Subject: Cycloidal joint reducer for heavy robot arms

We make precision gear units and sell them through drive dealers to builders and repairers of industrial robots. We need a cycloidal joint reducer for the base, shoulder or elbow of a heavy arm. We expect to sell 5,000 a year. Dealers stock it as one unit, so it must drop into the usual 280 mm frame.

The ratio is 171. Rated output is 1,570 N m at 15 rpm, both ways, for 6,000 hours. Starts reach 3,920 N m, and an emergency stop of 7,840 N m must do no damage. The output also carries 3,920 N m of tilt and 14.7 kN of thrust. Backlash at the output may be one arc-minute at most.

The robot's motor drives from one side, on the axis. It gives 13 N m continuously and 33 N m at starts, through a 28 mm shaft, 50 mm long, with an 8 mm key and an M8 thread in its end. Cables run outside the joint.

The housing has a 280 mm flange with twelve holes for M12 on a 260 mm circle and four M10 jacking threads between them. It is located by a 240 h7 band on the arm side and a 240 mm spigot on the motor side.

The output face has a 110 H7 pilot bore. The arm's spigot enters it by 3 mm and is open in the centre. Six M16 threads lie on a 144 mm circle, in three pairs 22 degrees apart. Fifteen M8 lie on a 178 mm circle, at 0, 20 and 30 degrees either side of each pair's middle. One 10 mm dowel hole lies at radius 78 mm, on the middle of one pair.

Without the motor and its gear, the unit may be 115 mm long. With the gear it may weigh 35 kg. It works indoors in any attitude, in workshop dust, and must keep its grease in. The arm and motor flange close the two ends.

**Design reasoning**

## What the ratings ask

At 15 rpm and ratio 171, the motor runs at 2,565 rpm. With an assumed efficiency of 0.8 it must give 1570 / 171 / 0.8 = 11.5 N m, and 28.7 N m at a start. The motor has 13 and 33.

One arc-minute is the hard target. At a radius of 70 mm it is only 0.02 mm, so play in the slow stage must be counted in microns.

## Dividing 171 between two stages

A single cycloid stage would need 172 pins. On a 204 mm circle their pitch is 204π / 172 = 3.7 mm, which leaves room only for pins of about 2 mm. Its disc would also orbit at motor speed.

I put a spur stage first: 16 teeth drive 68. Forty pins and 39 lobes follow. With the case fixed, the ratio is 1 + 40 × 68 / 16 = 171. The cranks now turn at 600 rpm on the carrier and the pin pitch is 16 mm, which takes 9 mm pins.

| Choice | Taken | Rejected | What settles it |
|---|---|---|---|
| Stages | spur, then cycloid | one cycloid stage | pin pitch 16 mm against 3.7 mm |
| Discs | two, opposed | one | one disc pushes the pin ring sideways with 1570 / (40 × 0.0018) = 21.8 kN; two cancel it, leaving a couple |
| Cranks | three | two | two raise each bearing's load by half and cut its life 3.9 times, to about 2,000 h |
| Main bearings | back to back | face to face | load centres 149 mm apart against 39 mm |
| Case metal | ductile iron | aluminium | 40 K of warming would open an aluminium pin circle about 0.09 mm more than the steel discs |

## Cranks that carry the output torque

The cranks stand 52.5 mm from the axis: 1.25 × (16 + 68) / 2. Neighbouring spur gears are then 90.9 mm apart and 86.9 mm across, so they clear by 4 mm. Since 16 + 68 divides by three, equal gears on cranks in phase all mesh with the input gear.

Each tapered bearing takes 1570 / (6 × 0.0525) = 5.0 kN from the torque, and I estimate 5.7 kN with the couple of the opposed throws. A 25 × 47 × 15 bearing rated at 31 kN lasts (31 / 5.7)^(10/3) × 10⁶ / 36,000 = about 7,900 h. An ordinary make with a lower rating cuts into that, so the rating is part of the order.

On an eccentric, the torque share of 5.0 kN and the orbit share of 785 / (40 × 0.0018) / 3 = 3.6 kN add up at the worst angle. With the force along the throw, the load is about 8.8 kN, or 44 kN in an emergency stop. Caged 9 mm rollers run directly between the 32 mm eccentric and the 50 mm disc bore. Leaving out their rings makes room for a set that bears 56 kN at rest.

## Holding one arc-minute

The pins stand 0.0055 mm off the driving flanks. The disc's greatest lever is 39 × 1.8 = 70.2 mm, so the cycloid stage has 2 × 0.0055 / 70.2 rad = 0.54 arc-minutes. The spur mesh has 0.14 mm of play at 42.5 mm, divided by 40: 0.28. Together they make 0.82.

This holds only if the bearings run true. The main bearings are therefore class P4 and the tapered ones P5, and all are preloaded. The tapered cups are pressed into their seats, because they carry the torque both ways. Pins are sorted in steps of 0.002 mm to suit each case and pair of discs.

## Joining the carrier through moving discs

Three posts cast on the carrier pass through windows in the discs. The windows are 3 mm larger all round: 1.8 mm for the orbit and 1.2 mm of clearance.

Half the torque crosses the joint to the end plate. Six M12 screws at 100 N m clamp with about 42 kN each. With friction of 0.15 they hold 6 × 42 × 0.15 × 68.4 mm = 2,590 N m, against 1,960 at a start. An emergency stop brings 3,920 N m. Three 10 mm dowels take the rest, at about 110 MPa in shear, or about 220 if full tilt comes with it.

The dowel holes are reamed, and the bearing seats ground, with the two halves together. Reamed apart, the holes would not reliably line up. The halves are therefore a numbered pair and are not sold singly.

## Pieces and processes at 5,000 a year

| Piece | Material | Process | What it asks of the shape |
|---|---|---|---|
| Case | ductile iron | sand-cast, turned, drilled, ground | grooves open at the ends; reliefs at the seats |
| Carrier, end plate | ductile iron | sand-cast, turned, milled, bored, ground as a pair | reliefs at the shoulders |
| Cycloid disc | 16MnCr5 | forged, milled, case-hardened, ground | one shape for both discs |
| Ring pin | 100Cr6 | cold-headed, hardened, ground | plain cylinder |
| Crankshaft | 16MnCr5 | turned, hobbed, case-hardened, ground | room for hob and wheel |
| Spur gear | 16MnCr5 | turned, broached, hobbed, case-hardened, faces ground | reamed timing holes |
| Input gear | 16MnCr5 | turned, slotted, hobbed, case-hardened, ground | tooth run-out into the neck |
| Thrust washer | C45 | stamped, hardened, ground | flat ring |
| Preload spacer, shims | C45 | parted off tube, ground | thickness picked at assembly |

Bearings, roller cages, circlips, screws, lock washers, dowels and the seal are bought. The seal is a nitrile lip seal with a dust lip, 204 × 232 × 12. There are no cables or hoses in the unit.

## Building it from the motor side

1. Press the upper main bearing into the case. Fit rings, shims and cups in the carrier, press it in, and turn the unit onto its output face.
2. Lower in the first disc, the three cranks with their rollers and cones, the second disc and the pins.
3. Fit the end plate with its spacer and bearing, then the dowels and screws.
4. Press in the lower cups until the cranks are preloaded, and fill the gaps with shims and rings.
5. Turn the unit back, with the cranks' index holes on three pins. Press in the seal and the spur gears.
6. Run the input gear in all three gears, measure the backlash, and pack that gear loose.

For service, threads in the spur gears take a puller, and threads in the dowels let the carrier pair be parted.

## Check against the brief

| Target | Verdict |
|---|---|
| Ratio 171 | met |
| Motor 13 / 33 N m | 11.5 / 28.7 needed; efficiency to be tested; at 0.8 about 620 W turns to heat, so the running temperature must be worked out; the 28 × 52 mm bore, 8 mm keyway and M8 bolt hole suit the shaft |
| 6,000 h at rated load | missed as a system: each tapered bearing reaches about 7,900 h, but the six together about 1,600 h; the six roller sets, estimated at 6,100 h together, are to be tested. Larger tapered bearings, ordered with a static rating too, and stronger roller sets must be sized so that all twelve together last 6,000 h; whether they fit in the 11 mm left in the length must be checked |
| Start, 3,920 N m | to be tested; friction in the plate joint holds the torque alone, but full tilt sends another 26 kN across it and brings in the dowels; pin contact is estimated at 1,740 MPa |
| Emergency, 7,840 N m | to be tested; crank rollers have a margin of 56 / 44 = 1.27; the tapered bearings see about 5 × 5.7 = 28.5 kN, and their order sets no static rating yet; pin contact may reach 1740 × √2 = 2,460 MPa, to be checked against what the hardened flanks bear |
| Tilt and thrust | to be tested; tilt alone puts 3920 / 0.149 = 26 kN on each main bearing; their life and static margin with the thrust added must be worked out before release |
| Backlash, 1 arc-minute | to be tested; with bearing run-out I expect a mean of 0.91, and about one unit in ten to be matched again |
| Length 115 mm | 104 mm as drawn; to be checked with the larger crank bearings |
| Mass 35 kg | met, 27 kg nominal; the summed pieces come to about 29 kg |
| Frame and output interfaces | met as drawn: 280 mm flange, 240 mm band and spigot, 110 mm pilot, holes on 260, 144 and 178 mm circles, though the gear pockets leave the pilot bore as three arcs of about 20 mm; crank ends lie 4 mm below the output face, 1 mm clear of the arm's spigot |
| Grease and dust | seal to be tested, and the arm's joint with it: outside the gear pockets its rim is only 2.2 mm wide |

Three trade-offs remain. The gear pockets leave only 1.6 mm of iron beside the nearest M16 threads, and 1.8 mm beside six of the M8. These hold the arm, so a tightening and pull test must show that the thin walls don't crack; if they do, the carrier must be cast in steel and tested again. The case wall round the seal is 3.5 mm. The end plate stands 6 mm below the case's spigot, so the motor flange needs a recess, deeper in the middle, where the input gear ends at least 16.5 mm below the spigot. Whether the flange has room for this is a question to the buyer, still unanswered.

The model that follows still has the small tapered bearings, the present roller sets and untested M16 and M8 threads. I won't release it before all three, and the open points in the table, are settled.

design.py (build123d, millimetres) builds the pieces and their assembly, and ends with product, the parts list, where each made piece names the folder of its shop programs. Its other words: bodies: what moves as one, the first standing still; joins: how the copies of a body hold; joints: a tree, each at 0 in the pose drawn; flexible: thin and springy; loops: pins that close a linkage; couples: gears, screws, belts and cables; order: each copy with the way it comes from, and how far; show: about six seconds of the product at work; beside: lies by the product; part_of: the larger machine; yearly: how many are made in a year; spec: the ratings, loads, sizes and flows of such a product; tolerances: datums, sizes and fits that matter, by piece.

FILE: design.py
"""RV cycloidal joint reducer: 280 mm frame, ratio 171, 1570 N m."""

from math import acos, cos, degrees, radians, sin, tan

from build123d import *


# Case
FLANGE_D, FLANGE_BOTTOM, FLANGE_TOP = 280, 11, 36
BAND_D, BAND_TOP, BAND_BLEND = 240, 51, 0.8  # h7, locates the case in the robot
DRUM_D, CASE_TOP = 239, 96
CASE_BOTTOM = 6  # spigot for the motor flange
BOLT_CIRCLE, BOLTS, BOLT_HOLE, BOLT_MOUTH = 260, 12, 13, 1  # for M12
JACK_HOLES, JACK_THREAD = 4, 10

# Seal: form AS of DIN 3760, in a size made for this frame
SEAL_ID, SEAL_OD, SEAL_H = 204, 232, 12
SEAL_Z = CASE_TOP - SEAL_H
SEAL_PRESS, LIP_PRESS = 0.35, 1  # the rubber's oversize on the diameter
RIB_PAIRS, RIB_R, RIB_LENGTH, RIB_WIDTH, RIB_SPACING, RIB_H = 24, 108, 6, 1, 3, 0.5

# Cycloid stage
PINS, PIN_CIRCLE, PIN_D, THROW = 40, 204, 9, 1.8
LOBES = PINS - 1
LOBE_PHASE = 90 / LOBES  # a quarter pitch off the bores, so that the second disc is the first turned over
# Lobes and pin grooves are ground. A seated pin stands 0.0055 off the driving flanks and 0.009 off tips and roots:
# 0.54 minutes of arc at the output, and 0.82 with the first stage's backlash. Eleven pins a disc carry the rated torque, at 1170 MPa.
LOBE_CIRCLE, LOBE_PIN = PIN_CIRCLE - 0.02, PIN_D - 0.01  # generate the lobes
PIN_PLAY = 0.004  # pins are graded in steps of 0.002 to suit the case and its pair of discs; one grade is drawn
LOBE_CHAMFER = 0.3  # leads the pins in
LAND_D, LAND_BOTTOM, LAND_TOP = 203, 29, 62
LAND_MIDDLE = (LAND_BOTTOM + LAND_TOP) / 2
END_PLAY = 0.2  # beside each disc
DISC_T = (LAND_TOP - LAND_BOTTOM - 3 * END_PLAY) / 2
PIN_LENGTH = LAND_TOP - LAND_BOTTOM - END_PLAY
PASSAGE_D = 47  # for the input gear
GREASE_HOLE, GREASE_R, GREASE_ANGLES = 6.6, 84, (-43, 43)  # through the discs; they also take the fixture's screws

# Bearings and rings
MAIN_ID, MAIN_OD, MAIN_W, BALL_D, BALLS = 180, 225, 22, 12, 42  # 71836
TAPER_ID, TAPER_OD, TAPER_W, CUP_W, TAPER_ROLLERS = 25, 47, 15, 11.5, 18  # 32005 X
BALL_CIRCLE = (MAIN_ID + MAIN_OD) / 2
CUP_ANGLE, ROLLER_ANGLE, CUP_MOUTH = 16, 14, 44.4  # raceway and rollers of the tapered bearing
# The crank rollers rate 54 kN, and 56 kN at rest: the six sets together last 6100 hours at rated load, and bear an emergency stop's 44 kN.
ECCENTRIC_D, ROLLER_D, ROLLER_LENGTH, ROLLERS, CAGE_W = 32, 9, 14.5, 13, DISC_T
ROLLER_PLAY = 0.001  # crank rollers are graded to run without play, and the other bearings are preloaded
DISC_BORE = ECCENTRIC_D + 2 * ROLLER_D
WASHER_D, WASHER_T = 42, 1.5
SHIM_ID, SHIM_T, SHIM_RANGE = 41, 3.2, 0.2  # the shoulder and cage room that a 32005 X needs; picked up or down to preload it
RING_T, RING_GROOVE_D, RING_GROOVE_W = 1.75, 49.5, 1.85  # DIN 472
SPACER_D, SPACER_T, PRELOAD = 196, 2, 0.03  # with bearings of full width; the screws squeeze the stack by the preload
SPACER_SPARE = 0.7  # left on to be ground to suit: each bearing may be 0.25 narrower, and the shoulders 0.2 off
MAIN_SEAT, JOURNAL_D = MAIN_ID + 0.03, TAPER_ID + 0.015  # m5
MAIN_BORE = MAIN_OD - 0.04  # N6
CUP_BORE = TAPER_OD - 0.03  # N6: the cups carry the output torque both ways, so they sit without play
CRANK_POSITION = 0.012  # the zone for the cranks' bores in carrier, end plate and discs
SLIP = 0.2  # on the diameter of washers, shims and the spacer
SEAT_RELIEF, JOURNAL_RELIEF, RELIEF_DEPTH = 2, 0.9, 0.3  # grooves at the ground shoulders
UPPER_CONE_Z, LOWER_CONE_Z = LAND_TOP + WASHER_T, LAND_BOTTOM - WASHER_T
UPPER_RING_Z, LOWER_RING_Z = UPPER_CONE_Z + TAPER_W + SHIM_T, LOWER_CONE_Z - TAPER_W - SHIM_T
UPPER_GROOVE_TOP, LOWER_GROOVE_BOTTOM = UPPER_RING_Z + RING_T, LOWER_RING_Z - RING_T  # the preload holds the rings against these walls

# Carrier: its +x runs through the middle of the land with the dowel hole
FACE_Z, FACE_D, SEAL_TRACK_TOP = 104, 202, 94
SHOULDER_Z = LAND_TOP + MAIN_W
PILOT_D, PILOT_Z, PILOT_RELIEF, WELL_D = 110, 99, 1.3, 100  # H7, locates the arm
POCKET_D, POCKET_Z = 90, 88  # floor
POCKET_BREAK = 0.3  # on the pockets' rims, which the fitter's hand meets
BIG_THREAD, BIG_R, BIG_ANGLES, BIG_DEPTH = 16, 72, (-11, 11), 24
SMALL_THREAD, SMALL_R, SMALL_ANGLES, SMALL_DEPTH = 8, 89, (-30, -20, 0, 20, 30), 14
DOWEL_D, ARM_DOWEL_R, ARM_DOWEL_DEPTH = 10, 78, 14
LAND_ANGLES, CRANK_ANGLES = (0, 120, 240), (60, 180, 300)
POST_INNER, POST_INNER_HALF, POST_R, POST_HALF_ANGLE, POST_CORNER = 40, 10, 82, 32, 7
WINDOW_GAP = THROW + 1.2  # between a post and its window
SCREW_D, SCREW_LENGTH, SCREW_X, SCREW_Y, SCREW_DEPTH = 12, 35, 66, 18, 24
# Carrier and end plate are a matched pair: screwed together, reamed for their dowels, and then ground on all bearing seats in one holding.
POST_DOWEL_RADII, POST_DOWEL_LENGTH, POST_DOWEL_DEPTH = (54, 51, 51), 40, 16  # one stands further out, so the plate fits one way only
POST_DOWEL_HOLE, PULL_THREAD, PULL_DEPTH = DOWEL_D - 0.02, 6, 10  # the dowels are pressed in, and pulled by their thread to part the pair
PITCH = {8: 1.25, 10: 1.5, 12: 1.75, 16: 2}  # ISO metric coarse
TAP_DRILL = {8: 6.8, 10: 8.5, 12: 10.2, 16: 14}
MOUTH, DRILL_POINT = 0.5, 140  # chamfer on holes; carbide drills

# End plate
PLATE_SHOULDER_Z = LAND_BOTTOM - MAIN_W - SPACER_T + PRELOAD
RECESS_D, RECESS_Z = 174, 4  # left as cast
SCREW_HOLE, HEAD_HOLE, HEAD_Z = 13.5, 20, 15
LOCK_ID, LOCK_D, LOCK_T = 13, 18, 1.5  # serrated washers, pressed flat

# First stage: teeth as (count, profile shift, pressure angle, thinning)
MODULE, INPUT_TEETH, GEAR_TEETH, SPLINE_TEETH, SHIFT, BACKLASH = 1.25, 16, 68, 14, 0.25, 0.07
SPLINE_PRESS = 0.01  # on the thickness of each tooth; gears and cranks are sorted to it after hardening
PINION, GEAR = (INPUT_TEETH, SHIFT, 20, BACKLASH), (GEAR_TEETH, -SHIFT, 20, BACKLASH)
SPLINE, HUB_SPLINE = ((SPLINE_TEETH, -0.1, 25, thinning) for thinning in (-SPLINE_PRESS, 0))
CRANK_R = MODULE * (INPUT_TEETH + GEAR_TEETH) / 2
GEAR_D, PINION_D = MODULE * (GEAR_TEETH + 2 - 2 * SHIFT), MODULE * (INPUT_TEETH + 2 + 2 * SHIFT)
RATIO = 1 + PINS * GEAR_TEETH / INPUT_TEETH

# Spur gear
GEAR_Z, GEAR_W, DISH_D, HUB_TOP = 89.5, 10, 39, 7
GEAR_HOLE_R, PULLER_THREAD, TIMING_HOLE = 26.5, 8, 6  # the timing holes are reamed: they clock the gear for broach, hob and press
SPLINE_BORE, SPLINE_ROOT, SPLINE_LEAD = 16, 19.4, 0.4

# Crankshaft
SPLINE_D, CRANK_TOP, CRANK_BOTTOM = 19, 100, LOWER_CONE_Z - TAPER_W
JOURNAL_TOP, NECK_D, NECK_BOTTOM, NECK_TOP, NECK_FILLET = 77.5, 14, 81, 87, 1  # a hob of 32 runs out over the neck and clears the journal
INDEX_R, INDEX_D, INDEX_DEPTH = 8, 4, 6  # a reamed hole in the lower end, under the timing dot: it clocks the crank in the shop and in assembly
WAIST_D = 27  # a round-bottomed groove between the eccentrics, for the grinding wheel
CENTRE_D, CENTRE_PILOT, CENTRE_DEPTH, DOT_R, DOT_D = 4.5, 2, 5, 6, 1
CLIP_T, CLIP_GROOVE_D, CLIP_GROOVE_W = 1.2, 18, 1.3  # DIN 471
CLIP_GROOVES = GEAR_Z - CLIP_GROOVE_W, GEAR_Z + HUB_TOP

# Input gear: delivered loose. Keyed to the robot's motor, it goes up the central passage and meshes with all three spur gears,
# which it can because the sum of its teeth and a spur gear's divides by three.
INPUT_LENGTH, BODY_D, BODY_TOP, COLLAR_D, COLLAR_TOP, CONE_TOP, TEETH_BOTTOM = 115, 42, 61, 40, 73, 82, 100
RUN_OUT_D = 50  # the hob's arc, where the teeth fade into the neck
DRAW_HOLE, DRAW_MOUTH = 9, 11  # for an M8 bolt into the motor shaft
MOTOR_BORE, MOTOR_DEPTH, KEY_W, KEY_TO = 28, 52, 8, 17.3  # H7 on a servo motor's shaft, key DIN 6885
CROSS_HOLE_Z = 46  # the keyway runs out into it; the motor's own shaft seal keeps the grease

CARRIER_ANGLE, SEAL_ANGLE, CLIP_ANGLE, INPUT_ANGLE = -2.7, 9.5, 213, -28
INPUT_AT = (161, -16)
PIN_PHASE = CARRIER_ANGLE + LOBES * LOBE_PHASE / PINS  # the pins meet the lobes with all upper throws toward the carrier's +x

# Turned outlines: (diameter, height, chamfer)
CASE_OUTLINE = [
    (MAIN_BORE, CASE_BOTTOM, 1), (BAND_D, CASE_BOTTOM, 0.5), (BAND_D, FLANGE_BOTTOM, 0), (FLANGE_D, FLANGE_BOTTOM, 1),
    (FLANGE_D, FLANGE_TOP, 1), (BAND_D, FLANGE_TOP, 0), (BAND_D, BAND_TOP, 0), (DRUM_D, BAND_TOP + 0.5, 0), (DRUM_D, CASE_TOP, 1),
    (SEAL_OD, CASE_TOP, 0.5), (SEAL_OD, SEAL_Z, 0), (MAIN_BORE, SEAL_Z, 0.8), (MAIN_BORE, LAND_TOP, 0), (LAND_D, LAND_TOP, 0),
    (LAND_D, LAND_BOTTOM, 0), (MAIN_BORE, LAND_BOTTOM, 0)]
CARRIER_OUTLINE = [
    (PASSAGE_D, LAND_TOP, 0.5), (MAIN_SEAT, LAND_TOP, 1), (MAIN_SEAT, SHOULDER_Z, 0), (SEAL_ID, SHOULDER_Z, 0.5),
    (SEAL_ID, SEAL_TRACK_TOP, 0), (FACE_D, SEAL_TRACK_TOP + 2, 0), (FACE_D, FACE_Z, 1), (PILOT_D, FACE_Z, 1), (PILOT_D, PILOT_Z, 0),
    (WELL_D, PILOT_Z, 0.5), (WELL_D, POCKET_Z, 0), (PASSAGE_D, POCKET_Z, 0.5)]
PLATE_OUTLINE = [
    (PASSAGE_D, RECESS_Z, 0), (RECESS_D - 2 * RECESS_Z, RECESS_Z, 0), (RECESS_D, 0, 0), (SPACER_D, 0, 1), (SPACER_D, PLATE_SHOULDER_Z, 0.5),
    (MAIN_SEAT, PLATE_SHOULDER_Z, 0), (MAIN_SEAT, LAND_BOTTOM, 1), (PASSAGE_D, LAND_BOTTOM, 0.5)]
CRANK_OUTLINE = [
    (0, CRANK_BOTTOM, 0), (JOURNAL_D, CRANK_BOTTOM, 0.8), (JOURNAL_D, JOURNAL_TOP, 0), (SPLINE_D, JOURNAL_TOP + 3, 0),
    (SPLINE_D, CRANK_TOP, 0.4), (0, CRANK_TOP, 0)]
GEAR_OUTLINE = [
    (0, SPLINE_LEAD, 0), (SPLINE_BORE - 1, SPLINE_LEAD, 0), (SPLINE_ROOT + 0.2, 0, 0), (GEAR_D, 0, 0.3), (GEAR_D, GEAR_W, 0.3),
    (DISH_D, GEAR_W, 0), (DISH_D - 2 * (GEAR_W - HUB_TOP), HUB_TOP, 0), (0, HUB_TOP, 0)]
INPUT_OUTLINE = [
    (MOTOR_BORE, 0, 0.8), (BODY_D, 0, 0.8), (BODY_D, BODY_TOP, 0), (COLLAR_D, BODY_TOP + 1, 0), (COLLAR_D, COLLAR_TOP, 0),
    (PINION_D, CONE_TOP, 0), (PINION_D, INPUT_LENGTH, 0.3), (DRAW_MOUTH, INPUT_LENGTH, 0), (DRAW_HOLE, INPUT_LENGTH - 1.7, 0),
    (DRAW_HOLE, MOTOR_DEPTH, 0), (MOTOR_BORE, MOTOR_DEPTH, 0)]
PIN_OUTLINE = [(0, 0, 0), (PIN_D - PIN_PLAY, 0, 0.4), (PIN_D - PIN_PLAY, PIN_LENGTH, 0.4), (0, PIN_LENGTH, 0)]


def polar(r, angle):
    return r * cos(radians(angle)), r * sin(radians(angle))


def on_lands(points):
    """Points of the first land, on all three."""
    return [(x * cos(radians(a)) - y * sin(radians(a)), x * sin(radians(a)) + y * cos(radians(a))) for a in LAND_ANGLES for x, y in points]


BOLTS_AT = [polar(BOLT_CIRCLE / 2, (k + 0.5) * 360 / BOLTS) for k in range(BOLTS)]
JACKS_AT = [polar(BOLT_CIRCLE / 2, k * 360 / JACK_HOLES) for k in range(JACK_HOLES)]
PINS_AT = [polar(PIN_CIRCLE / 2, PIN_PHASE + k * 360 / PINS) for k in range(PINS)]
CRANKS_AT = [polar(CRANK_R, a) for a in CRANK_ANGLES]
BIG_AT = on_lands([polar(BIG_R, a) for a in BIG_ANGLES])
SMALL_AT = on_lands([polar(SMALL_R, a) for a in SMALL_ANGLES])
SCREWS_AT = on_lands([(SCREW_X, -SCREW_Y), (SCREW_X, SCREW_Y)])
DOWELS_AT = [polar(r, a) for r, a in zip(POST_DOWEL_RADII, LAND_ANGLES)]
GREASE_AT = on_lands([polar(GREASE_R, a) for a in GREASE_ANGLES])
PULLERS_AT = [polar(GEAR_HOLE_R, a) for a in (0, 180)]
TIMING_AT = [polar(GEAR_HOLE_R, a) for a in (90, 270)]


def chamfered(outline):
    """The outline's points as (radius, height), with its chamfers cut."""
    corners, points = [Vector(d / 2, z) for d, z, _ in outline], []
    for k, (corner, (*_, size)) in enumerate(zip(corners, outline)):
        neighbours = corners[k - 1], corners[(k + 1) % len(corners)]
        points += [corner + (n - corner).normalized() * size for n in neighbours] if size else [corner]
    return [(p.X, p.Y) for p in points]


def half_section(outline):
    with BuildSketch(Plane.XZ) as section:
        Polygon(*chamfered(outline), align=None)
    return section.sketch


def pilot(d, depth, tapped):
    """Diameter and full depth of the drill that goes before the tap or reamer."""
    return (TAP_DRILL[d], depth + 2 * PITCH[d]) if tapped else (round(d - 0.3, 1), depth + 1)


def blind_hole(d, depth, tapped=True):
    """A chamfered hole down from z = 0, ending in the drill's point."""
    core, floor = pilot(d, depth, tapped)
    point = core / 2 / tan(radians(DRILL_POINT / 2))
    with BuildPart() as hole:
        revolve(half_section([(0, 0, 0), (d + 2 * MOUTH, 0, 0), (d, -MOUTH, 0), (d, -depth, 0), (core, -depth, 0), (core, -floor, 0), (0, -floor - point, 0)]), Axis.Z)
    return hole.part


def through_hole(d, bottom, top, mouth=MOUTH):
    """A hole with both mouths chamfered."""
    with BuildPart() as hole:
        revolve(half_section([(0, bottom, 0), (d + 2 * mouth, bottom, 0), (d, bottom + mouth, 0), (d, top - mouth, 0), (d + 2 * mouth, top, 0), (0, top, 0)]), Axis.Z)
    return hole.part


def gear_pocket():
    """The room for one spur gear, with its rim broken."""
    with BuildPart() as pocket:
        revolve(half_section([(0, POCKET_Z, 0), (POCKET_D, POCKET_Z, 0), (POCKET_D, FACE_Z - POCKET_BREAK, 0), (POCKET_D + 2 * POCKET_BREAK, FACE_Z, 0), (0, FACE_Z, 0)]), Axis.Z)
    return pocket.part


def flat_ring(bore, d, t, z=0):
    with BuildPart() as ring:
        with BuildSketch(Plane.XY.offset(z)):
            Circle(d / 2)
            Circle(bore / 2, mode=Mode.SUBTRACT)
        extrude(amount=t)
    return ring.part


def relief(d, z, width):
    """A groove in the seat of diameter d, from z upward."""
    return flat_ring(d - 2 * RELIEF_DEPTH, d + 2 * RELIEF_DEPTH, width, z)


def root_radius(gear):
    teeth, shift, *_ = gear
    return MODULE * (teeth / 2 + shift - 1.25)


def base_radius(gear):
    teeth, _, angle, _ = gear
    return MODULE * teeth / 2 * cos(radians(angle))


def flank(gear, radii):
    """Points on the involute flank, on the -y side of the gap that lies on +x."""
    teeth, shift, angle, thinning = gear[0], gear[1], radians(gear[2]), gear[3]
    half_gap = 90 / teeth - degrees((2 * shift * tan(angle) - thinning / MODULE) / teeth)
    roll = [acos(min(1, base_radius(gear) / r)) for r in radii]
    return [polar(r, -half_gap - degrees(tan(a) - a - tan(angle) + angle)) for r, a in zip(radii, roll)]


def tooth_gap(gear, tip_d):
    """One gap between two teeth, on +x."""
    root = root_radius(gear)
    start, end = max(root, base_radius(gear)), tip_d / 2 + 0.2
    low = flank(gear, [root, start, (start + end) / 2, end])
    high = [(x, -y) for x, y in low]
    with BuildSketch() as gap:
        with BuildLine():
            for side in (low, high):
                ThreePointArc(*side[1:])
                if start > root:
                    Line(*side[:2])
            Line(low[0], high[0])
            Line(low[-1], high[-1])
        make_face()
    return gap.sketch


def spline_bore():
    """Corners of the broached spline, whose teeth fill the crank's gaps."""
    low = flank(HUB_SPLINE, [SPLINE_BORE / 2 + k * (SPLINE_ROOT - SPLINE_BORE) / 8 for k in range(5)])
    tooth = [complex(x, y) for x, y in low[::-1]] + [complex(x, -y) for x, y in low]
    turned = [p * complex(*polar(1, k * 360 / SPLINE_TEETH)) for k in range(SPLINE_TEETH) for p in tooth]
    return [(p.real, p.imag) for p in turned]


def lobe_point(t, offset):
    """The path of a pin's centre round the disc, offset inward. t counts lobes from a root."""
    a = t * 360 / LOBES
    ring, orbit = complex(*polar(LOBE_CIRCLE / 2, a + LOBE_PHASE)), complex(*polar(THROW, PINS * a + LOBE_PHASE))
    normal = ring - PINS * orbit
    p = ring - orbit - offset * normal / abs(normal)
    return p.real, p.imag


def lobed_outline(inset, z):
    """All lobes at height z, set in from their flanks."""
    steps = [(1 - cos(radians(180 * k / 32))) / 2 for k in range(33)]
    with BuildSketch(Plane.XY.offset(z)) as outline:
        with BuildLine():
            for lobe in range(LOBES):
                Spline([lobe_point(lobe + t, LOBE_PIN / 2 + inset) for t in steps])
        make_face()
    return outline.sketch


def post_section(grow=0):
    """The first post, or grown, its window in a disc."""
    x, y = polar(POST_R, POST_HALF_ANGLE)
    with BuildSketch() as post:
        with BuildLine():
            Polyline((x, y), (POST_INNER, POST_INNER_HALF), (POST_INNER, -POST_INNER_HALF), (x, -y))
            ThreePointArc((x, -y), (POST_R, 0), (x, y))
        make_face()
        fillet(post.vertices(), POST_CORNER)
        if grow:
            offset(amount=grow)
    return post.sketch


def make_case():
    with BuildPart() as case:
        revolve(half_section(CASE_OUTLINE), Axis.Z)
        fillet(case.edges().filter_by(GeomType.CIRCLE).filter_by_position(Axis.Z, FLANGE_TOP, FLANGE_TOP).sort_by(SortBy.RADIUS)[0], BAND_BLEND)
        for z in LAND_TOP, LAND_BOTTOM - SEAT_RELIEF:
            add(relief(MAIN_OD, z, SEAT_RELIEF), mode=Mode.SUBTRACT)
        groove = through_hole(PIN_D, LAND_BOTTOM, LAND_TOP + 2 * MOUTH)  # chamfered below, where the pin goes in
        with Locations(*PINS_AT):
            add(groove, mode=Mode.SUBTRACT)
        for d, mouth, places in ((BOLT_HOLE, BOLT_MOUTH, BOLTS_AT), (JACK_THREAD, MOUTH, JACKS_AT)):
            hole = through_hole(d, FLANGE_BOTTOM, FLANGE_TOP, mouth)
            with Locations(*places):
                add(hole, mode=Mode.SUBTRACT)
    return case.part


def make_carrier():
    with BuildPart() as carrier:
        revolve(half_section(CARRIER_OUTLINE), Axis.Z)
        add(relief(MAIN_ID, SHOULDER_Z - SEAT_RELIEF, SEAT_RELIEF), mode=Mode.SUBTRACT)
        add(relief(PILOT_D, PILOT_Z, PILOT_RELIEF), mode=Mode.SUBTRACT)
        post = post_section()
        with BuildSketch(Plane.XY.offset(LAND_BOTTOM)):
            with PolarLocations(0, len(LAND_ANGLES)):
                add(post)
        extrude(amount=LAND_TOP - LAND_BOTTOM)
        pocket, bore = gear_pocket(), through_hole(CUP_BORE, LAND_TOP, POCKET_Z)
        with Locations(*CRANKS_AT):
            add(pocket, mode=Mode.SUBTRACT)
            add(bore, mode=Mode.SUBTRACT)
        with BuildSketch(Plane.XY.offset(UPPER_GROOVE_TOP)):
            with Locations(*CRANKS_AT):
                Circle(RING_GROOVE_D / 2)
        extrude(amount=-RING_GROOVE_W, mode=Mode.SUBTRACT)
        output_holes = (blind_hole(BIG_THREAD, BIG_DEPTH), BIG_AT), (blind_hole(SMALL_THREAD, SMALL_DEPTH), SMALL_AT), (blind_hole(DOWEL_D, ARM_DOWEL_DEPTH, False), [(ARM_DOWEL_R, 0)])
        for hole, places in output_holes:
            with Locations(*[(x, y, FACE_Z) for x, y in places]):
                add(hole, mode=Mode.SUBTRACT)
        for hole, places in (blind_hole(SCREW_D, SCREW_DEPTH), SCREWS_AT), (blind_hole(POST_DOWEL_HOLE, POST_DOWEL_DEPTH, False), DOWELS_AT):
            with Locations(*[(x, y, LAND_BOTTOM) for x, y in places]):
                add(hole, rotation=(180, 0, 0), mode=Mode.SUBTRACT)
    return carrier.part


def make_end_plate():
    with BuildPart() as plate:
        revolve(half_section(PLATE_OUTLINE), Axis.Z)
        add(relief(MAIN_ID, PLATE_SHOULDER_Z, SEAT_RELIEF), mode=Mode.SUBTRACT)
        for d, places in (CUP_BORE, CRANKS_AT), (POST_DOWEL_HOLE, DOWELS_AT), (SCREW_HOLE, SCREWS_AT):
            hole = through_hole(d, RECESS_Z, LAND_BOTTOM)
            with Locations(*places):
                add(hole, mode=Mode.SUBTRACT)
        with BuildSketch(Plane.XY.offset(LOWER_GROOVE_BOTTOM)):
            with Locations(*CRANKS_AT):
                Circle(RING_GROOVE_D / 2)
        extrude(amount=RING_GROOVE_W, mode=Mode.SUBTRACT)
        with BuildSketch():
            with Locations(*SCREWS_AT):
                Circle(HEAD_HOLE / 2)
        extrude(amount=HEAD_Z, mode=Mode.SUBTRACT)
    return plate.part


def make_cycloid_disc():
    face, edge = DISC_T / 2, DISC_T / 2 - LOBE_CHAMFER
    outlines = [lobed_outline(inset, z) for inset, z in ((LOBE_CHAMFER, -face), (0, -edge), (0, edge), (LOBE_CHAMFER, face))]
    window = post_section(WINDOW_GAP)
    with BuildPart() as disc:
        loft(outlines, ruled=True)
        with BuildSketch():
            with PolarLocations(0, len(LAND_ANGLES)):
                add(window)
        extrude(amount=face, both=True, mode=Mode.SUBTRACT)
        for d, places in (DISC_BORE, CRANKS_AT), (PASSAGE_D, [(0, 0)]), (GREASE_HOLE, GREASE_AT):
            hole = through_hole(d, -face, face)
            with Locations(*places):
                add(hole, mode=Mode.SUBTRACT)
    return disc.part


def make_ring_pin():
    with BuildPart() as pin:
        revolve(half_section(PIN_OUTLINE), Axis.Z)
    return pin.part


def make_crankshaft():
    cone = (CENTRE_D - CENTRE_PILOT) / 2 / tan(radians(30))
    centre_hole = half_section([(0, 0, 0), (CENTRE_D, 0, 0), (CENTRE_PILOT, -cone, 0), (CENTRE_PILOT, -CENTRE_DEPTH + 0.6, 0), (0, -CENTRE_DEPTH, 0)])
    gap, index_hole = tooth_gap(SPLINE, SPLINE_D), blind_hole(INDEX_D, INDEX_DEPTH, False)
    with BuildPart() as crank:
        revolve(half_section(CRANK_OUTLINE), Axis.Z)
        for x, z in (THROW, LAND_TOP), (-THROW, LAND_BOTTOM):  # the eccentrics
            with BuildSketch(Plane.XY.offset(LAND_MIDDLE)):
                with Locations((x, 0)):
                    Circle(ECCENTRIC_D / 2)
            extrude(amount=z - LAND_MIDDLE)
        for z in LAND_TOP, LAND_BOTTOM - JOURNAL_RELIEF:
            add(relief(TAPER_ID, z, JOURNAL_RELIEF), mode=Mode.SUBTRACT)
        for z in CLIP_GROOVES:
            add(flat_ring(CLIP_GROOVE_D, SPLINE_D + 1, CLIP_GROOVE_W, z), mode=Mode.SUBTRACT)
        with BuildSketch(Plane.XZ):
            with Locations((NECK_D / 2, NECK_BOTTOM)):
                RectangleRounded(SPLINE_D, NECK_TOP - NECK_BOTTOM, NECK_FILLET, align=(Align.MIN, Align.MIN))
            with Locations((WAIST_D / 2, LAND_MIDDLE)):
                SlotOverall(SPLINE_D, 2 * NECK_FILLET, align=(Align.MIN, Align.CENTER))
        revolve(axis=Axis.Z, mode=Mode.SUBTRACT)
        with BuildSketch(Plane.XY.offset(CRANK_TOP)):
            with PolarLocations(0, SPLINE_TEETH):
                add(gap)
        extrude(amount=NECK_TOP - NECK_FILLET - CRANK_TOP, mode=Mode.SUBTRACT)
        for end in Pos(Z=CRANK_TOP), Location((0, 0, CRANK_BOTTOM), (180, 0, 0)):
            revolve(centre_hole.moved(end), Axis.Z, mode=Mode.SUBTRACT)
        with Locations((DOT_R, 0, CRANK_TOP)):  # timing dot, toward the upper throw
            Cone(0, DOT_D / 2, DOT_D / 2, align=(Align.CENTER, Align.CENTER, Align.MAX), mode=Mode.SUBTRACT)
        with Locations((INDEX_R, 0, CRANK_BOTTOM)):
            add(index_hole, rotation=(180, 0, 0), mode=Mode.SUBTRACT)
    return crank.part


def make_spur_gear():
    gap = tooth_gap(GEAR, GEAR_D)
    with BuildPart() as gear:
        revolve(half_section(GEAR_OUTLINE), Axis.Z)
        with BuildSketch():
            with PolarLocations(0, GEAR_TEETH):
                add(gap)
            Polygon(*spline_bore(), align=None)
        extrude(amount=GEAR_W, mode=Mode.SUBTRACT)
        for d, places in (PULLER_THREAD, PULLERS_AT), (TIMING_HOLE, TIMING_AT):
            hole = through_hole(d, 0, GEAR_W)
            with Locations(*places):
                add(hole, mode=Mode.SUBTRACT)
    return gear.part


def make_input_gear():
    section = tooth_gap(PINION, PINION_D).moved(Pos(Z=TEETH_BOTTOM))
    with BuildPart() as gap:
        extrude(section, INPUT_LENGTH - TEETH_BOTTOM, dir=(0, 0, 1))
        revolve(section, Axis((root_radius(PINION) + RUN_OUT_D / 2, 0, TEETH_BOTTOM), (0, -1, 0)), 40)
    with BuildPart() as shaft:
        revolve(half_section(INPUT_OUTLINE), Axis.Z)
        with PolarLocations(0, INPUT_TEETH):
            add(gap.part, mode=Mode.SUBTRACT)
        Box(KEY_TO, KEY_W, CROSS_HOLE_Z, align=(Align.MIN, Align.CENTER, Align.MIN), mode=Mode.SUBTRACT)
        with BuildSketch(Plane.YZ):
            with Locations((0, CROSS_HOLE_Z)):
                Circle(KEY_W / 2)
        extrude(amount=BODY_D / 2, mode=Mode.SUBTRACT)
    return shaft.part


def make_thrust_washer():
    return flat_ring(TAPER_ID + SLIP, WASHER_D, WASHER_T)


def make_preload_spacer():  # ground to suit each stack
    return flat_ring(MAIN_ID + SLIP, SPACER_D, SPACER_T)


def make_shim():
    return flat_ring(SHIM_ID, TAPER_OD - SLIP, SHIM_T)


def make_main_outer_ring():  # its thrust face is z = 0
    high, low = BALL_CIRCLE + 6, BALL_CIRCLE + BALL_D - 0.6
    with BuildPart() as ring:
        revolve(half_section([(high, 0, 0.3), (MAIN_OD, 0, 1), (MAIN_OD, MAIN_W, 0.6), (low, MAIN_W, 0.3), (low, MAIN_W / 2, 0), (high, MAIN_W / 2, 0)]), Axis.Z)
        with Locations((0, 0, MAIN_W / 2)):
            Torus(BALL_CIRCLE / 2, BALL_D / 2 + ROLLER_PLAY, mode=Mode.SUBTRACT)
    return ring.part


def make_main_inner_ring():  # with its balls and cage
    high, low = BALL_CIRCLE - 6, BALL_CIRCLE - BALL_D + 0.6
    with BuildPart() as ring:
        revolve(half_section([(MAIN_ID, 0, 0.6), (low, 0, 0.3), (low, MAIN_W / 2, 0), (high, MAIN_W / 2, 0), (high, MAIN_W, 0.3), (MAIN_ID, MAIN_W, 1)]), Axis.Z)
        with Locations((0, 0, MAIN_W / 2)):
            Torus(BALL_CIRCLE / 2, BALL_D / 2 - 0.2, mode=Mode.SUBTRACT)
            with PolarLocations(BALL_CIRCLE / 2, BALLS, 180 / BALLS):
                Sphere(BALL_D / 2, rotation=(0, 90, 0))
        revolve(half_section([(BALL_CIRCLE - 1.5, 3.5, 0), (BALL_CIRCLE + 1.5, 3.5, 0), (BALL_CIRCLE + 1.5, MAIN_W - 3.5, 0), (BALL_CIRCLE - 1.5, MAIN_W - 3.5, 0)]), Axis.Z)
    return ring.part


def cup_raceway(z):
    return CUP_MOUTH - 2 * (z - TAPER_W + CUP_W) * tan(radians(CUP_ANGLE))


def make_taper_cup():
    front = TAPER_W - CUP_W
    with BuildPart() as cup:
        revolve(half_section([(CUP_MOUTH, front, 0), (TAPER_OD, front, 0.3), (TAPER_OD, TAPER_W, 0.6), (cup_raceway(TAPER_W), TAPER_W, 0)]), Axis.Z)
    return cup.part


def make_taper_cone():  # with its rollers; its thrust face is z = 0
    big, length, foot = 2.4, 10, 3
    small = big - length * tan(radians(CUP_ANGLE - ROLLER_ANGLE))
    x, z = polar(big, ROLLER_ANGLE)
    with BuildPart() as cone:
        revolve(half_section([(TAPER_ID, 0, 0.6), (38, 0, 0.3), (38, foot, 0), (35.4, foot, 0), (31, 13, 0), (32, 13, 0), (32, TAPER_W, 0.3), (TAPER_ID, TAPER_W, 0.3)]), Axis.Z)
        with PolarLocations(cup_raceway(foot + z) / 2 - x - ROLLER_PLAY, TAPER_ROLLERS, 180 / TAPER_ROLLERS):
            with Locations(Location((0, 0, foot), (0, -ROLLER_ANGLE, 0))):
                Cone(big, small, length, align=(Align.CENTER, Align.CENTER, Align.MIN))
    return cone.part


def make_roller_cage():
    pitch = ECCENTRIC_D + ROLLER_D
    with BuildPart() as cage:
        with BuildSketch():
            Circle(pitch / 2 + 1.5)
            Circle(pitch / 2 - 3, mode=Mode.SUBTRACT)
        extrude(amount=CAGE_W / 2, both=True)
        with PolarLocations(pitch / 2, ROLLERS):
            Cylinder((ROLLER_D - ROLLER_PLAY) / 2, ROLLER_LENGTH)
    return cage.part


def make_seal():
    shell, lip, face = SEAL_OD + SEAL_PRESS, SEAL_ID - LIP_PRESS, SEAL_H - RIB_H
    section = half_section([
        (shell, 0, 0.8), (shell, face, 0.6), (SEAL_ID + 5, face, 0), (SEAL_ID + 4, face - 2, 0), (SEAL_ID + 1, face - 1, 0),
        (SEAL_ID, face - 2, 0), (SEAL_ID + 3, face - 3.5, 0), (lip, 3.5, 0), (SEAL_ID + 3, 1.5, 0),
        (SEAL_ID + 8, 1.5, 0), (SEAL_ID + 8, face - 3, 0), (SEAL_OD - 5, face - 3, 0), (SEAL_OD - 5, 0, 0)])
    with BuildPart() as seal:
        revolve(section, Axis.Z)
        with Locations((0, 0, 3.5)):  # garter spring
            Torus(SEAL_ID / 2 + 4, 1.2)
        with BuildSketch(Plane.XY.offset(face)):
            with PolarLocations(RIB_R, RIB_PAIRS):
                with GridLocations(0, RIB_SPACING, 1, 2):
                    Rectangle(RIB_LENGTH, RIB_WIDTH)
        extrude(amount=RIB_H)
    return seal.part


def make_gear_circlip():
    lug_r, lug_angle = CLIP_GROOVE_D / 2 + 2.3, 17
    with BuildPart() as clip:
        with BuildSketch():
            with Locations((-0.55, 0)):
                Circle(CLIP_GROOVE_D / 2 + 2)
            with Locations(polar(lug_r, lug_angle), polar(lug_r, -lug_angle)):
                Circle(2.5)
                Circle(1, mode=Mode.SUBTRACT)
            Circle(CLIP_GROOVE_D / 2, mode=Mode.SUBTRACT)
            Rectangle(CLIP_GROOVE_D, 2, align=(Align.MIN, Align.CENTER), mode=Mode.SUBTRACT)
        extrude(amount=CLIP_T)
    return clip.part


def make_bore_ring():
    lug_r, lug_angle = TAPER_OD / 2 - 3.2, 20
    with BuildPart() as ring:
        with BuildSketch():
            Circle(RING_GROOVE_D / 2)
            with Locations((0.9, 0)):
                Circle(RING_GROOVE_D / 2 - 3.5, mode=Mode.SUBTRACT)
            with Locations(polar(lug_r, lug_angle), polar(lug_r, -lug_angle)):
                Circle(3.2)
                Circle(1.25, mode=Mode.SUBTRACT)
            Rectangle(RING_GROOVE_D, 9, align=(Align.MIN, Align.CENTER), mode=Mode.SUBTRACT)
        extrude(amount=RING_T)
    return ring.part


def make_screw():
    with BuildPart() as screw:
        revolve(half_section([(0, -SCREW_LENGTH, 0), (SCREW_D, -SCREW_LENGTH, 0.6), (SCREW_D, 0, 0), (18, 0, 0), (18, SCREW_D, 1.1), (0, SCREW_D, 0)]), Axis.Z)
        with BuildSketch(Plane.XY.offset(SCREW_D)):
            RegularPolygon(5, 6, major_radius=False)
        extrude(amount=-6, mode=Mode.SUBTRACT)
    return screw.part


def make_lock_washer():
    return flat_ring(LOCK_ID, LOCK_D, LOCK_T)


def make_dowel():
    with BuildPart() as dowel:
        revolve(half_section([
            (0, PULL_DEPTH, 0), (PULL_THREAD, PULL_DEPTH, 0), (PULL_THREAD, 0, 0.3), (DOWEL_D, 0, 0.5), (DOWEL_D, POST_DOWEL_LENGTH, 1), (0, POST_DOWEL_LENGTH, 0)]), Axis.Z)
    return dowel.part


ON_CARRIER, OVER = Rot(Z=CARRIER_ANGLE), Rot(X=180)
CRANKS = [ON_CARRIER * Pos(x, y) for x, y in CRANKS_AT]
UPPER_THROW, LOWER_THROW = (Pos(side * THROW, 0, LAND_MIDDLE + side * (DISC_T + END_PLAY) / 2) for side in (1, -1))
MAIN_PLACES = Pos(Z=LAND_TOP), Pos(Z=LAND_BOTTOM) * OVER


def both_ends(upper, lower):
    """Copies 1 to 3 on the cranks' upper ends, 4 to 6 turned over on the lower ends."""
    return [crank * place for place in (Pos(Z=upper), Pos(Z=lower) * OVER) for crank in CRANKS]


if __name__ == "__main__":
    pin, disc, crankshaft, spur_gear = make_ring_pin(), make_cycloid_disc(), make_crankshaft(), make_spur_gear()
    outer_ring, inner_ring, cup, cone, cage = make_main_outer_ring(), make_main_inner_ring(), make_taper_cup(), make_taper_cone(), make_roller_cage()
    washer, shim, bore_ring, circlip, screw, dowel = make_thrust_washer(), make_shim(), make_bore_ring(), make_gear_circlip(), make_screw(), make_dowel()
    lock_washer = make_lock_washer()
    assembly = Compound(children=[
        Location() * make_case(),  # Case-1
        *[Pos(x, y, LAND_BOTTOM + END_PLAY / 2) * pin for x, y in PINS_AT],  # Ring pin
        *[place * outer_ring for place in MAIN_PLACES],  # Main outer ring
        *[place * inner_ring for place in MAIN_PLACES],  # Main inner ring
        Pos(Z=SEAL_Z) * Rot(Z=SEAL_ANGLE) * make_seal(),  # Seal-1
        ON_CARRIER * make_carrier(),  # Carrier-1
        ON_CARRIER * make_end_plate(),  # End plate-1
        Pos(Z=PLATE_SHOULDER_Z) * make_preload_spacer(),  # Preload spacer-1
        *[ON_CARRIER * Pos(x, y, HEAD_Z) * OVER * lock_washer for x, y in SCREWS_AT],  # Lock washer
        *[ON_CARRIER * Pos(x, y, HEAD_Z - LOCK_T) * OVER * screw for x, y in SCREWS_AT],  # Screw
        *[ON_CARRIER * Pos(x, y, LAND_BOTTOM + POST_DOWEL_DEPTH - POST_DOWEL_LENGTH) * dowel for x, y in DOWELS_AT],  # Dowel
        ON_CARRIER * UPPER_THROW * disc,  # Cycloid disc-1
        ON_CARRIER * LOWER_THROW * OVER * disc,  # Cycloid disc-2
        *[crank * crankshaft for crank in CRANKS],  # Crankshaft
        *[crank * throw * cage for throw in (UPPER_THROW, LOWER_THROW) for crank in CRANKS],  # Roller cage
        *[place * washer for place in both_ends(LAND_TOP, LAND_BOTTOM)],  # Thrust washer
        *[place * cone for place in both_ends(UPPER_CONE_Z, LOWER_CONE_Z)],  # Taper cone
        *[place * cup for place in both_ends(UPPER_CONE_Z, LOWER_CONE_Z)],  # Taper cup
        *[place * shim for place in both_ends(UPPER_RING_Z - SHIM_T, LOWER_RING_Z + SHIM_T)],  # Shim
        *[place * bore_ring for place in both_ends(UPPER_RING_Z, LOWER_RING_Z)],  # Bore ring
        *[crank * Pos(Z=GEAR_Z) * spur_gear for crank in CRANKS],  # Spur gear
        *[crank * Pos(Z=z) * Rot(Z=CLIP_ANGLE) * circlip for z in (GEAR_Z + HUB_TOP, GEAR_Z - CLIP_T) for crank in CRANKS],  # Gear circlip
        Pos(*INPUT_AT) * Rot(Z=INPUT_ANGLE) * make_input_gear(),  # Input gear-1
    ])


def copies(piece, *numbers):
    return [f"{piece}-{n}" for n in numbers]


def point(place, z=0):
    return list((place * Pos(Z=z)).position)


UP, DOWN = [0, 0, 1], [0, 0, -1]
THREE, SIX, UPPER, LOWER = (1, 2, 3), range(1, 7), (1, 2, 3), (4, 5, 6)
MAIN_BEARING = "angular contact ball bearing 71836 AC P4, 180 x 225 x 22"  # ISO 492 class 4: these centre the discs in the pin ring
TAPER_BEARING = "tapered roller bearing 32005 X P5, 25 x 47 x 15, high capacity, 31 kN or more"  # ISO 492 class 5: these keep the throws true
GEAR_STEEL = "case-hardening steel 16MnCr5"
RATED_TORQUE, STARTING_TORQUE, THRUST, EFFICIENCY = 1570, 3920, 14700, 0.8  # N m, N; bolted down, it also bears 3920 N m of tilt

product = {
    "name": f"RV cycloidal joint reducer, {FLANGE_D} mm frame, ratio {RATIO:g}",
    "yearly": 5000,
    "part_of": "industrial robot",
    "pieces": {
        "Case": {"folder": "case", "material": "ductile iron", "finish": "bright steel"},
        "Carrier": {"folder": "carrier", "material": "ductile iron", "finish": "bright steel"},
        "End plate": {"folder": "end_plate", "material": "ductile iron", "finish": "bright steel"},
        "Cycloid disc": {"folder": "cycloid_disc", "material": GEAR_STEEL, "finish": "bright steel"},
        "Ring pin": {"folder": "ring_pin", "material": "bearing steel 100Cr6", "finish": "bright steel"},
        "Crankshaft": {"folder": "crankshaft", "material": GEAR_STEEL, "finish": "bright steel"},
        "Spur gear": {"folder": "spur_gear", "material": GEAR_STEEL, "finish": "bright steel"},
        "Input gear": {"folder": "input_gear", "material": GEAR_STEEL, "finish": "bright steel"},
        "Thrust washer": {"folder": "thrust_washer", "material": "steel C45", "finish": "bright steel"},
        "Preload spacer": {"folder": "preload_spacer", "material": "steel C45", "finish": "bright steel"},
        "Shim": {"folder": "shim", "material": "steel C45", "finish": "bright steel"},
        "Main outer ring": {"bought": MAIN_BEARING, "material": "bearing steel 100Cr6", "finish": "bright steel", "grams": 700},
        "Main inner ring": {"bought": MAIN_BEARING, "material": "bearing steel 100Cr6", "finish": "bright steel", "grams": 950},
        "Taper cup": {"bought": TAPER_BEARING, "material": "bearing steel 100Cr6", "finish": "bright steel", "grams": 36},
        "Taper cone": {"bought": TAPER_BEARING, "material": "bearing steel 100Cr6", "finish": "bright steel", "grams": 74},
        "Roller cage": {"bought": f"roller and cage bearing for reducer cranks, {ECCENTRIC_D} x {DISC_BORE} x {CAGE_W:g}", "material": "bearing steel 100Cr6", "finish": "bright steel", "grams": 108},  # of no standard series
        "Seal": {"bought": "rotary shaft seal DIN 3760 AS 204 x 232 x 12 NBR", "material": "rubber NBR", "finish": "#30343b rubber", "grams": 220},
        "Bore ring": {"bought": "circlip DIN 472 47 x 1.75", "material": "spring steel", "finish": "blackened steel", "grams": 6.1, "flexible": True},
        "Gear circlip": {"bought": "circlip DIN 471 19 x 1.2", "material": "spring steel", "finish": "blackened steel", "grams": 1.2, "flexible": True},
        "Screw": {"bought": f"ISO4762 M{SCREW_D}x{SCREW_LENGTH}", "finish": "blackened steel"},  # class 12.9, tightened to 100 N m
        "Lock washer": {"bought": "serrated safety washer VS 12, 13 x 18 x 1.5", "material": "spring steel", "finish": "blackened steel", "grams": 1.4},
        "Dowel": {"bought": f"hardened dowel pin with pulling thread and air flat ISO 8735 {DOWEL_D} m6 x {POST_DOWEL_LENGTH}", "material": "bearing steel 100Cr6", "finish": "bright steel", "grams": 22},
    },
    "bodies": {
        "case": ["Case-1"],
        "carrier": ["Carrier-1", "End plate-1", "Preload spacer-1", *copies("Main inner ring", 1, 2), *copies("Screw", *SIX), *copies("Lock washer", *SIX),
                    *copies("Dowel", *THREE), *copies("Taper cup", *SIX), *copies("Shim", *SIX), *copies("Bore ring", *SIX)],
        **{f"crank {n}": [f"Crankshaft-{n}", f"Spur gear-{n}", *copies("Gear circlip", n, n + 3), *copies("Taper cone", n, n + 3), *copies("Thrust washer", n, n + 3)] for n in THREE},
        "upper disc": ["Cycloid disc-1", *copies("Roller cage", *UPPER)],
        "lower disc": ["Cycloid disc-2", *copies("Roller cage", *LOWER)],
    },
    "joins": [
        ["Seal-1", "Case-1", "press"],
        *[[ring, "Case-1", "press"] for ring in copies("Main outer ring", 1, 2)],
        ["Main inner ring-1", "Carrier-1", "press"], ["Main inner ring-2", "End plate-1", "press"],
        *[[cone, f"Crankshaft-{n}", "press"] for n in THREE for cone in copies("Taper cone", n, n + 3)],
        *[[cup, piece, "press"] for piece, end in (("Carrier-1", UPPER), ("End plate-1", LOWER)) for cup in copies("Taper cup", *end)],
        *[[f"Spur gear-{n}", f"Crankshaft-{n}", "press"] for n in THREE],
        *[[dowel, piece, "press"] for dowel in copies("Dowel", *THREE) for piece in ("Carrier-1", "End plate-1")],
        # Circlips are sprung into their grooves with pliers
        *[[clip, f"Crankshaft-{n}", "snap"] for n in THREE for clip in copies("Gear circlip", n, n + 3)],
        *[[ring, piece, "snap"] for piece, end in (("Carrier-1", UPPER), ("End plate-1", LOWER)) for ring in copies("Bore ring", *end)],
    ],
    # The three dowel holes are drilled small in each half, and reamed through both with the halves screwed together; the pair is numbered and stays together.
    "tolerances": {
        "together": [["Carrier", "End plate"]],
        **{piece: {"features": [{"at": [x, y, z], "size": "H6", "position": CRANK_POSITION, "ra": 0.4} for x, y in CRANKS_AT]}
           for piece, z in (("Carrier", UPPER_CONE_Z + CUP_W), ("End plate", LOWER_CONE_Z - CUP_W), ("Cycloid disc", 0))},
    },
    "joints": [
        {"name": "Output", "type": "hinge", "on": "case", "moves": "carrier", "at": [0, 0, LAND_MIDDLE], "axis": UP},
        *[{"name": f"crank {n}", "type": "hinge", "on": "carrier", "moves": f"crank {n}", "at": point(crank, LAND_MIDDLE), "axis": UP} for n, crank in zip(THREE, CRANKS)],
        {"name": "upper disc", "type": "hinge", "on": "crank 1", "moves": "upper disc", "at": point(CRANKS[0] * UPPER_THROW), "axis": UP},
        {"name": "lower disc", "type": "hinge", "on": "crank 1", "moves": "lower disc", "at": point(CRANKS[0] * LOWER_THROW), "axis": UP},
    ],
    "loops": [{"between": [body, f"crank {n}"], "at": point(CRANKS[n - 1] * throw), "axis": UP} for body, throw in (("upper disc", UPPER_THROW), ("lower disc", LOWER_THROW)) for n in (2, 3)],
    "couples": [{"follows": "output", "drive": "crank 1", "ratio": -1 / PINS, "between": ["Ring pin-1", "Cycloid disc-1"]}],
    "order": [
        {"put": ["Case-1"]},
        {"put": ["Main outer ring-1", "Main inner ring-1"], "from": UP, "travel": 40},
        {"group": "carrier", "steps": [  # built posts up; the cups are pressed down onto their shims
            {"put": ["Carrier-1"]},
            {"put": copies("Bore ring", *UPPER), "from": DOWN, "travel": 55},
            {"put": copies("Shim", *UPPER), "from": DOWN, "travel": 55},
            {"put": copies("Taper cup", *UPPER), "from": DOWN, "travel": 55}]},
        {"put": ["@carrier"], "from": UP, "travel": 70},
        # The unit is turned onto its output face, so that all that comes from below is lowered in and lies on what is there.
        {"put": ["Cycloid disc-1"], "from": DOWN, "travel": 60},
        *[{"group": f"crank {n}", "steps": [  # the pressed cones keep washers and cages on
            {"put": [f"Crankshaft-{n}"]},
            *[{"put": [f"{piece}-{n}"], "from": UP, "travel": 60} for piece in ("Roller cage", "Thrust washer", "Taper cone")],
            *[{"put": [f"{piece}-{n + 3}"], "from": DOWN, "travel": 35} for piece in ("Roller cage", "Thrust washer", "Taper cone")]]} for n in THREE],
        *[{"put": [f"@crank {n}"], "from": DOWN, "travel": 100} for n in THREE],  # through the disc into its cup, index holes all one way
        {"put": ["Cycloid disc-2"], "from": DOWN, "travel": 45},
        {"put": copies("Ring pin", *range(1, PINS + 1)), "from": DOWN, "travel": 60},  # between lobes and grooves, onto the first outer ring
        {"group": "end plate", "steps": [
            {"put": ["End plate-1"]},
            {"put": ["Preload spacer-1"], "from": UP, "travel": 30},
            {"put": ["Main outer ring-2", "Main inner ring-2"], "from": UP, "travel": 30}]},
        {"put": ["@end plate"], "from": DOWN, "travel": 35},
        {"put": copies("Dowel", *THREE), "from": DOWN, "travel": 50},
        {"put": copies("Lock washer", *SIX), "from": DOWN, "travel": 20},
        {"put": copies("Screw", *SIX), "from": DOWN, "travel": 55},
        {"put": copies("Taper cup", *LOWER), "from": DOWN, "travel": 30},  # pressed in until the cranks are preloaded; the shims are picked to fill the gap
        {"put": copies("Shim", *LOWER), "from": DOWN, "travel": 20},
        {"put": copies("Bore ring", *LOWER), "from": DOWN, "travel": 20},
        # The unit is turned back onto a nest, whose three pins take the cranks' index holes and bear the press.
        {"put": ["Seal-1"], "from": UP, "travel": 25},
        {"put": copies("Gear circlip", *LOWER), "from": UP, "travel": 20},
        {"put": copies("Spur gear", *THREE), "from": UP, "travel": 20},  # each held by its timing holes, square to the crank's timing dot
        {"put": copies("Gear circlip", *UPPER), "from": UP, "travel": 10},
        {"put": ["Input gear-1"], "from": UP, "travel": 30},  # first run in all three spur gears, which proves their timing
    ],
    "beside": ["Input gear-1"],  # as delivered; in use the case is bolted down by its flange, and the input gear is in the passage
    "show": [{"move": {"crank 1": -360}, "seconds": 2, "steady": True}, {"move": {"crank 1": -3600}, "seconds": 4}],
    "spec": {
        "grams": 27000,
        "size": [None, FLANGE_D, None],
        "mates": [["Case-1", f"PCD {BOLT_CIRCLE}"], ["Carrier-1", f"PCD {2 * BIG_R}"]],
        # The robot's motor gives 11.5 N m at the input gear; this is the sum of what it gives the three cranks
        "work": [{"drive": "crank 1", "by": "motor", "out": "output", "travel": 360 / PINS, "newtons": 1000 * RATED_TORQUE, "rated": 1000 * RATED_TORQUE / PINS / EFFICIENCY}],
        "loads": [{"joint": "output", "newton_metres": STARTING_TORQUE}, {"on": "Carrier-1", "newtons": THRUST, "way": DOWN, "at": [0, 0, FACE_Z]}],
    },
}
